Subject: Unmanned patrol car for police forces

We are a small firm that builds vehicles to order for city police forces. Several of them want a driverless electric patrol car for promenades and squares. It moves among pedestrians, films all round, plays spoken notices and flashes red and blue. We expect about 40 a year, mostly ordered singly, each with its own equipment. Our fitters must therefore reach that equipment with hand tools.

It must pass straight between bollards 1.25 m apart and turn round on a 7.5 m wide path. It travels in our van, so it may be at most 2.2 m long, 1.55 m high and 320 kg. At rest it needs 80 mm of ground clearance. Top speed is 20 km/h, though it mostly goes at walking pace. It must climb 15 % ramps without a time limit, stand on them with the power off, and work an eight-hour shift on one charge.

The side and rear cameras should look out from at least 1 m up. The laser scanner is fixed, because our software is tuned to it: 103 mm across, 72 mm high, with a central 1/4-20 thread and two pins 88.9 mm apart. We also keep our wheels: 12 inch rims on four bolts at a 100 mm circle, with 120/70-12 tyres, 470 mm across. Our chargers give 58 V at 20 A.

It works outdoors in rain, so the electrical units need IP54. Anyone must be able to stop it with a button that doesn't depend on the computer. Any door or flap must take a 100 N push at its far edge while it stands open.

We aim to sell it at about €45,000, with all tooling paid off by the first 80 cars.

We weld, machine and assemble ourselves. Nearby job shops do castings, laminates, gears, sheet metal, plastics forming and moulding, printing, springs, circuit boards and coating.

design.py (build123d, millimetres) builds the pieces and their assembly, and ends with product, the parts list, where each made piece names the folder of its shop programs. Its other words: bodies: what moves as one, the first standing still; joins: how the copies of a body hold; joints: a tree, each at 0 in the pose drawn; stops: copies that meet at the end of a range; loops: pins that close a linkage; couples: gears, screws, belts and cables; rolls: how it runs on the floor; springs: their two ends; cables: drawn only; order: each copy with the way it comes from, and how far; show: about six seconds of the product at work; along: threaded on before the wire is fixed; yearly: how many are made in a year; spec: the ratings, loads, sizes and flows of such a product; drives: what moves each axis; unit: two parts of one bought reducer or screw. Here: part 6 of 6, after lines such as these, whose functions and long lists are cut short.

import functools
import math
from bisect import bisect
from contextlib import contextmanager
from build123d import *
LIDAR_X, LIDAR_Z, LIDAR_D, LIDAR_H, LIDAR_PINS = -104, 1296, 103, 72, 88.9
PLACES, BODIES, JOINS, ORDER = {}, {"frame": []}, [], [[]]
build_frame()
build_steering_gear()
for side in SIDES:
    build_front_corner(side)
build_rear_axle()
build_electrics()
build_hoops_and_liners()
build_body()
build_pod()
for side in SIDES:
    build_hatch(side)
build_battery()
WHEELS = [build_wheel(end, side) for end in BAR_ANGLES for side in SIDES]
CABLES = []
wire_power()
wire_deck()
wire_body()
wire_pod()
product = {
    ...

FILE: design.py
    # 48 V, 150 A: battery, main fuse, isolator, contactor, motor controller; 25 mm2 cables, three more to the motor (110 A from the battery at 5 kW, 180 A a phase at 45 N m)
    # 48 V, 30 A: from the contactor's live side through the branch fuse, and the battery's minus, to both converters; the charge socket goes to the battery's protected charge port
    # The charge socket's pilot contact goes to the motor controller's inhibit input, so the car can't drive off on its lead
    # 24 V, 40 A: converter to the steering motor's own driver (13 A, 28 A at peak, 2 x 4 mm2), the brake actuator (5 A) and the control board (5.4 A while both colours flash)
    # 12 V, 20 A: converter, fuse box, then computer, recorder, network switch, router, amplifier and pod hub (11 A in all)
    # Control board outputs, 24 V: contactor coil, parking brake, red and blue lamp boards, head and tail lamps, both fans; inputs: call buttons
    # Stop button: one NC contact feeds the contactor's coil, the steering driver's enable and the brake actuator's stop input, which brakes all four wheels when it goes low;
    # the other feeds the parking brake. The actuator's own output lights the stop lamps
    # On the control board, stop button, contactor and parking brake have Micro-Fit plugs of 4, 2 and 3 ways, which fit no other socket
    # CAN: control board, computer, motor controller, battery, brake actuator, steering motor with its encoder, and the eight sonars (with 24 V)
    # Motor encoder and Hall sensors: motor controller. Body cameras: recorder. Speakers and microphones: amplifier. Aerials: router
    # Pod hub: five cameras, lidar, inertial unit and light strips. Four hoses lead from the brake actuator to the calipers
    "cables": CABLES,
    "order": ORDER[0],
    "show": [
        {"light": True, "seconds": 0.3},
        {"move": {"differential": 150}, "seconds": 1.1},
        {"move": {"steering": 200, "differential": 200}, "seconds": 0.8},
        {"move": {"steering": -200, "differential": 250}, "seconds": 1.1},
        {"move": {"steering": 0, "differential": 300, "left front suspension": 12, "right front suspension": 12}, "seconds": 0.6},
        {"move": {"differential": 350, "left front suspension": 0, "right front suspension": 0, "left rear suspension": 20, "right rear suspension": 20}, "seconds": 0.5},
        {"move": {"differential": 400, "left rear suspension": 0, "right rear suspension": 0}, "seconds": 0.5},
        {"move": {"left latch": 90}, "seconds": 0.3},
        {"move": {"left hatch": 70}, "seconds": 1.1},
    ],
    # The shell is vented and open below: IP54 is that of the electric units, each of which is sealed on its own
    "spec": {"size": [1970, 1100, LIDAR_Z + LIDAR_H], "grams": 285000, "volts": 48, "watts": 350, "run_hours": 8, "ip": 54, "use": "vehicle, outdoor",
             "mates": [["Front hub-1", "PCD 100"], ["Rear hub-1", "PCD 100"]],
             "loads": [{"joint": "left hatch", "newtons": 100}]},
}
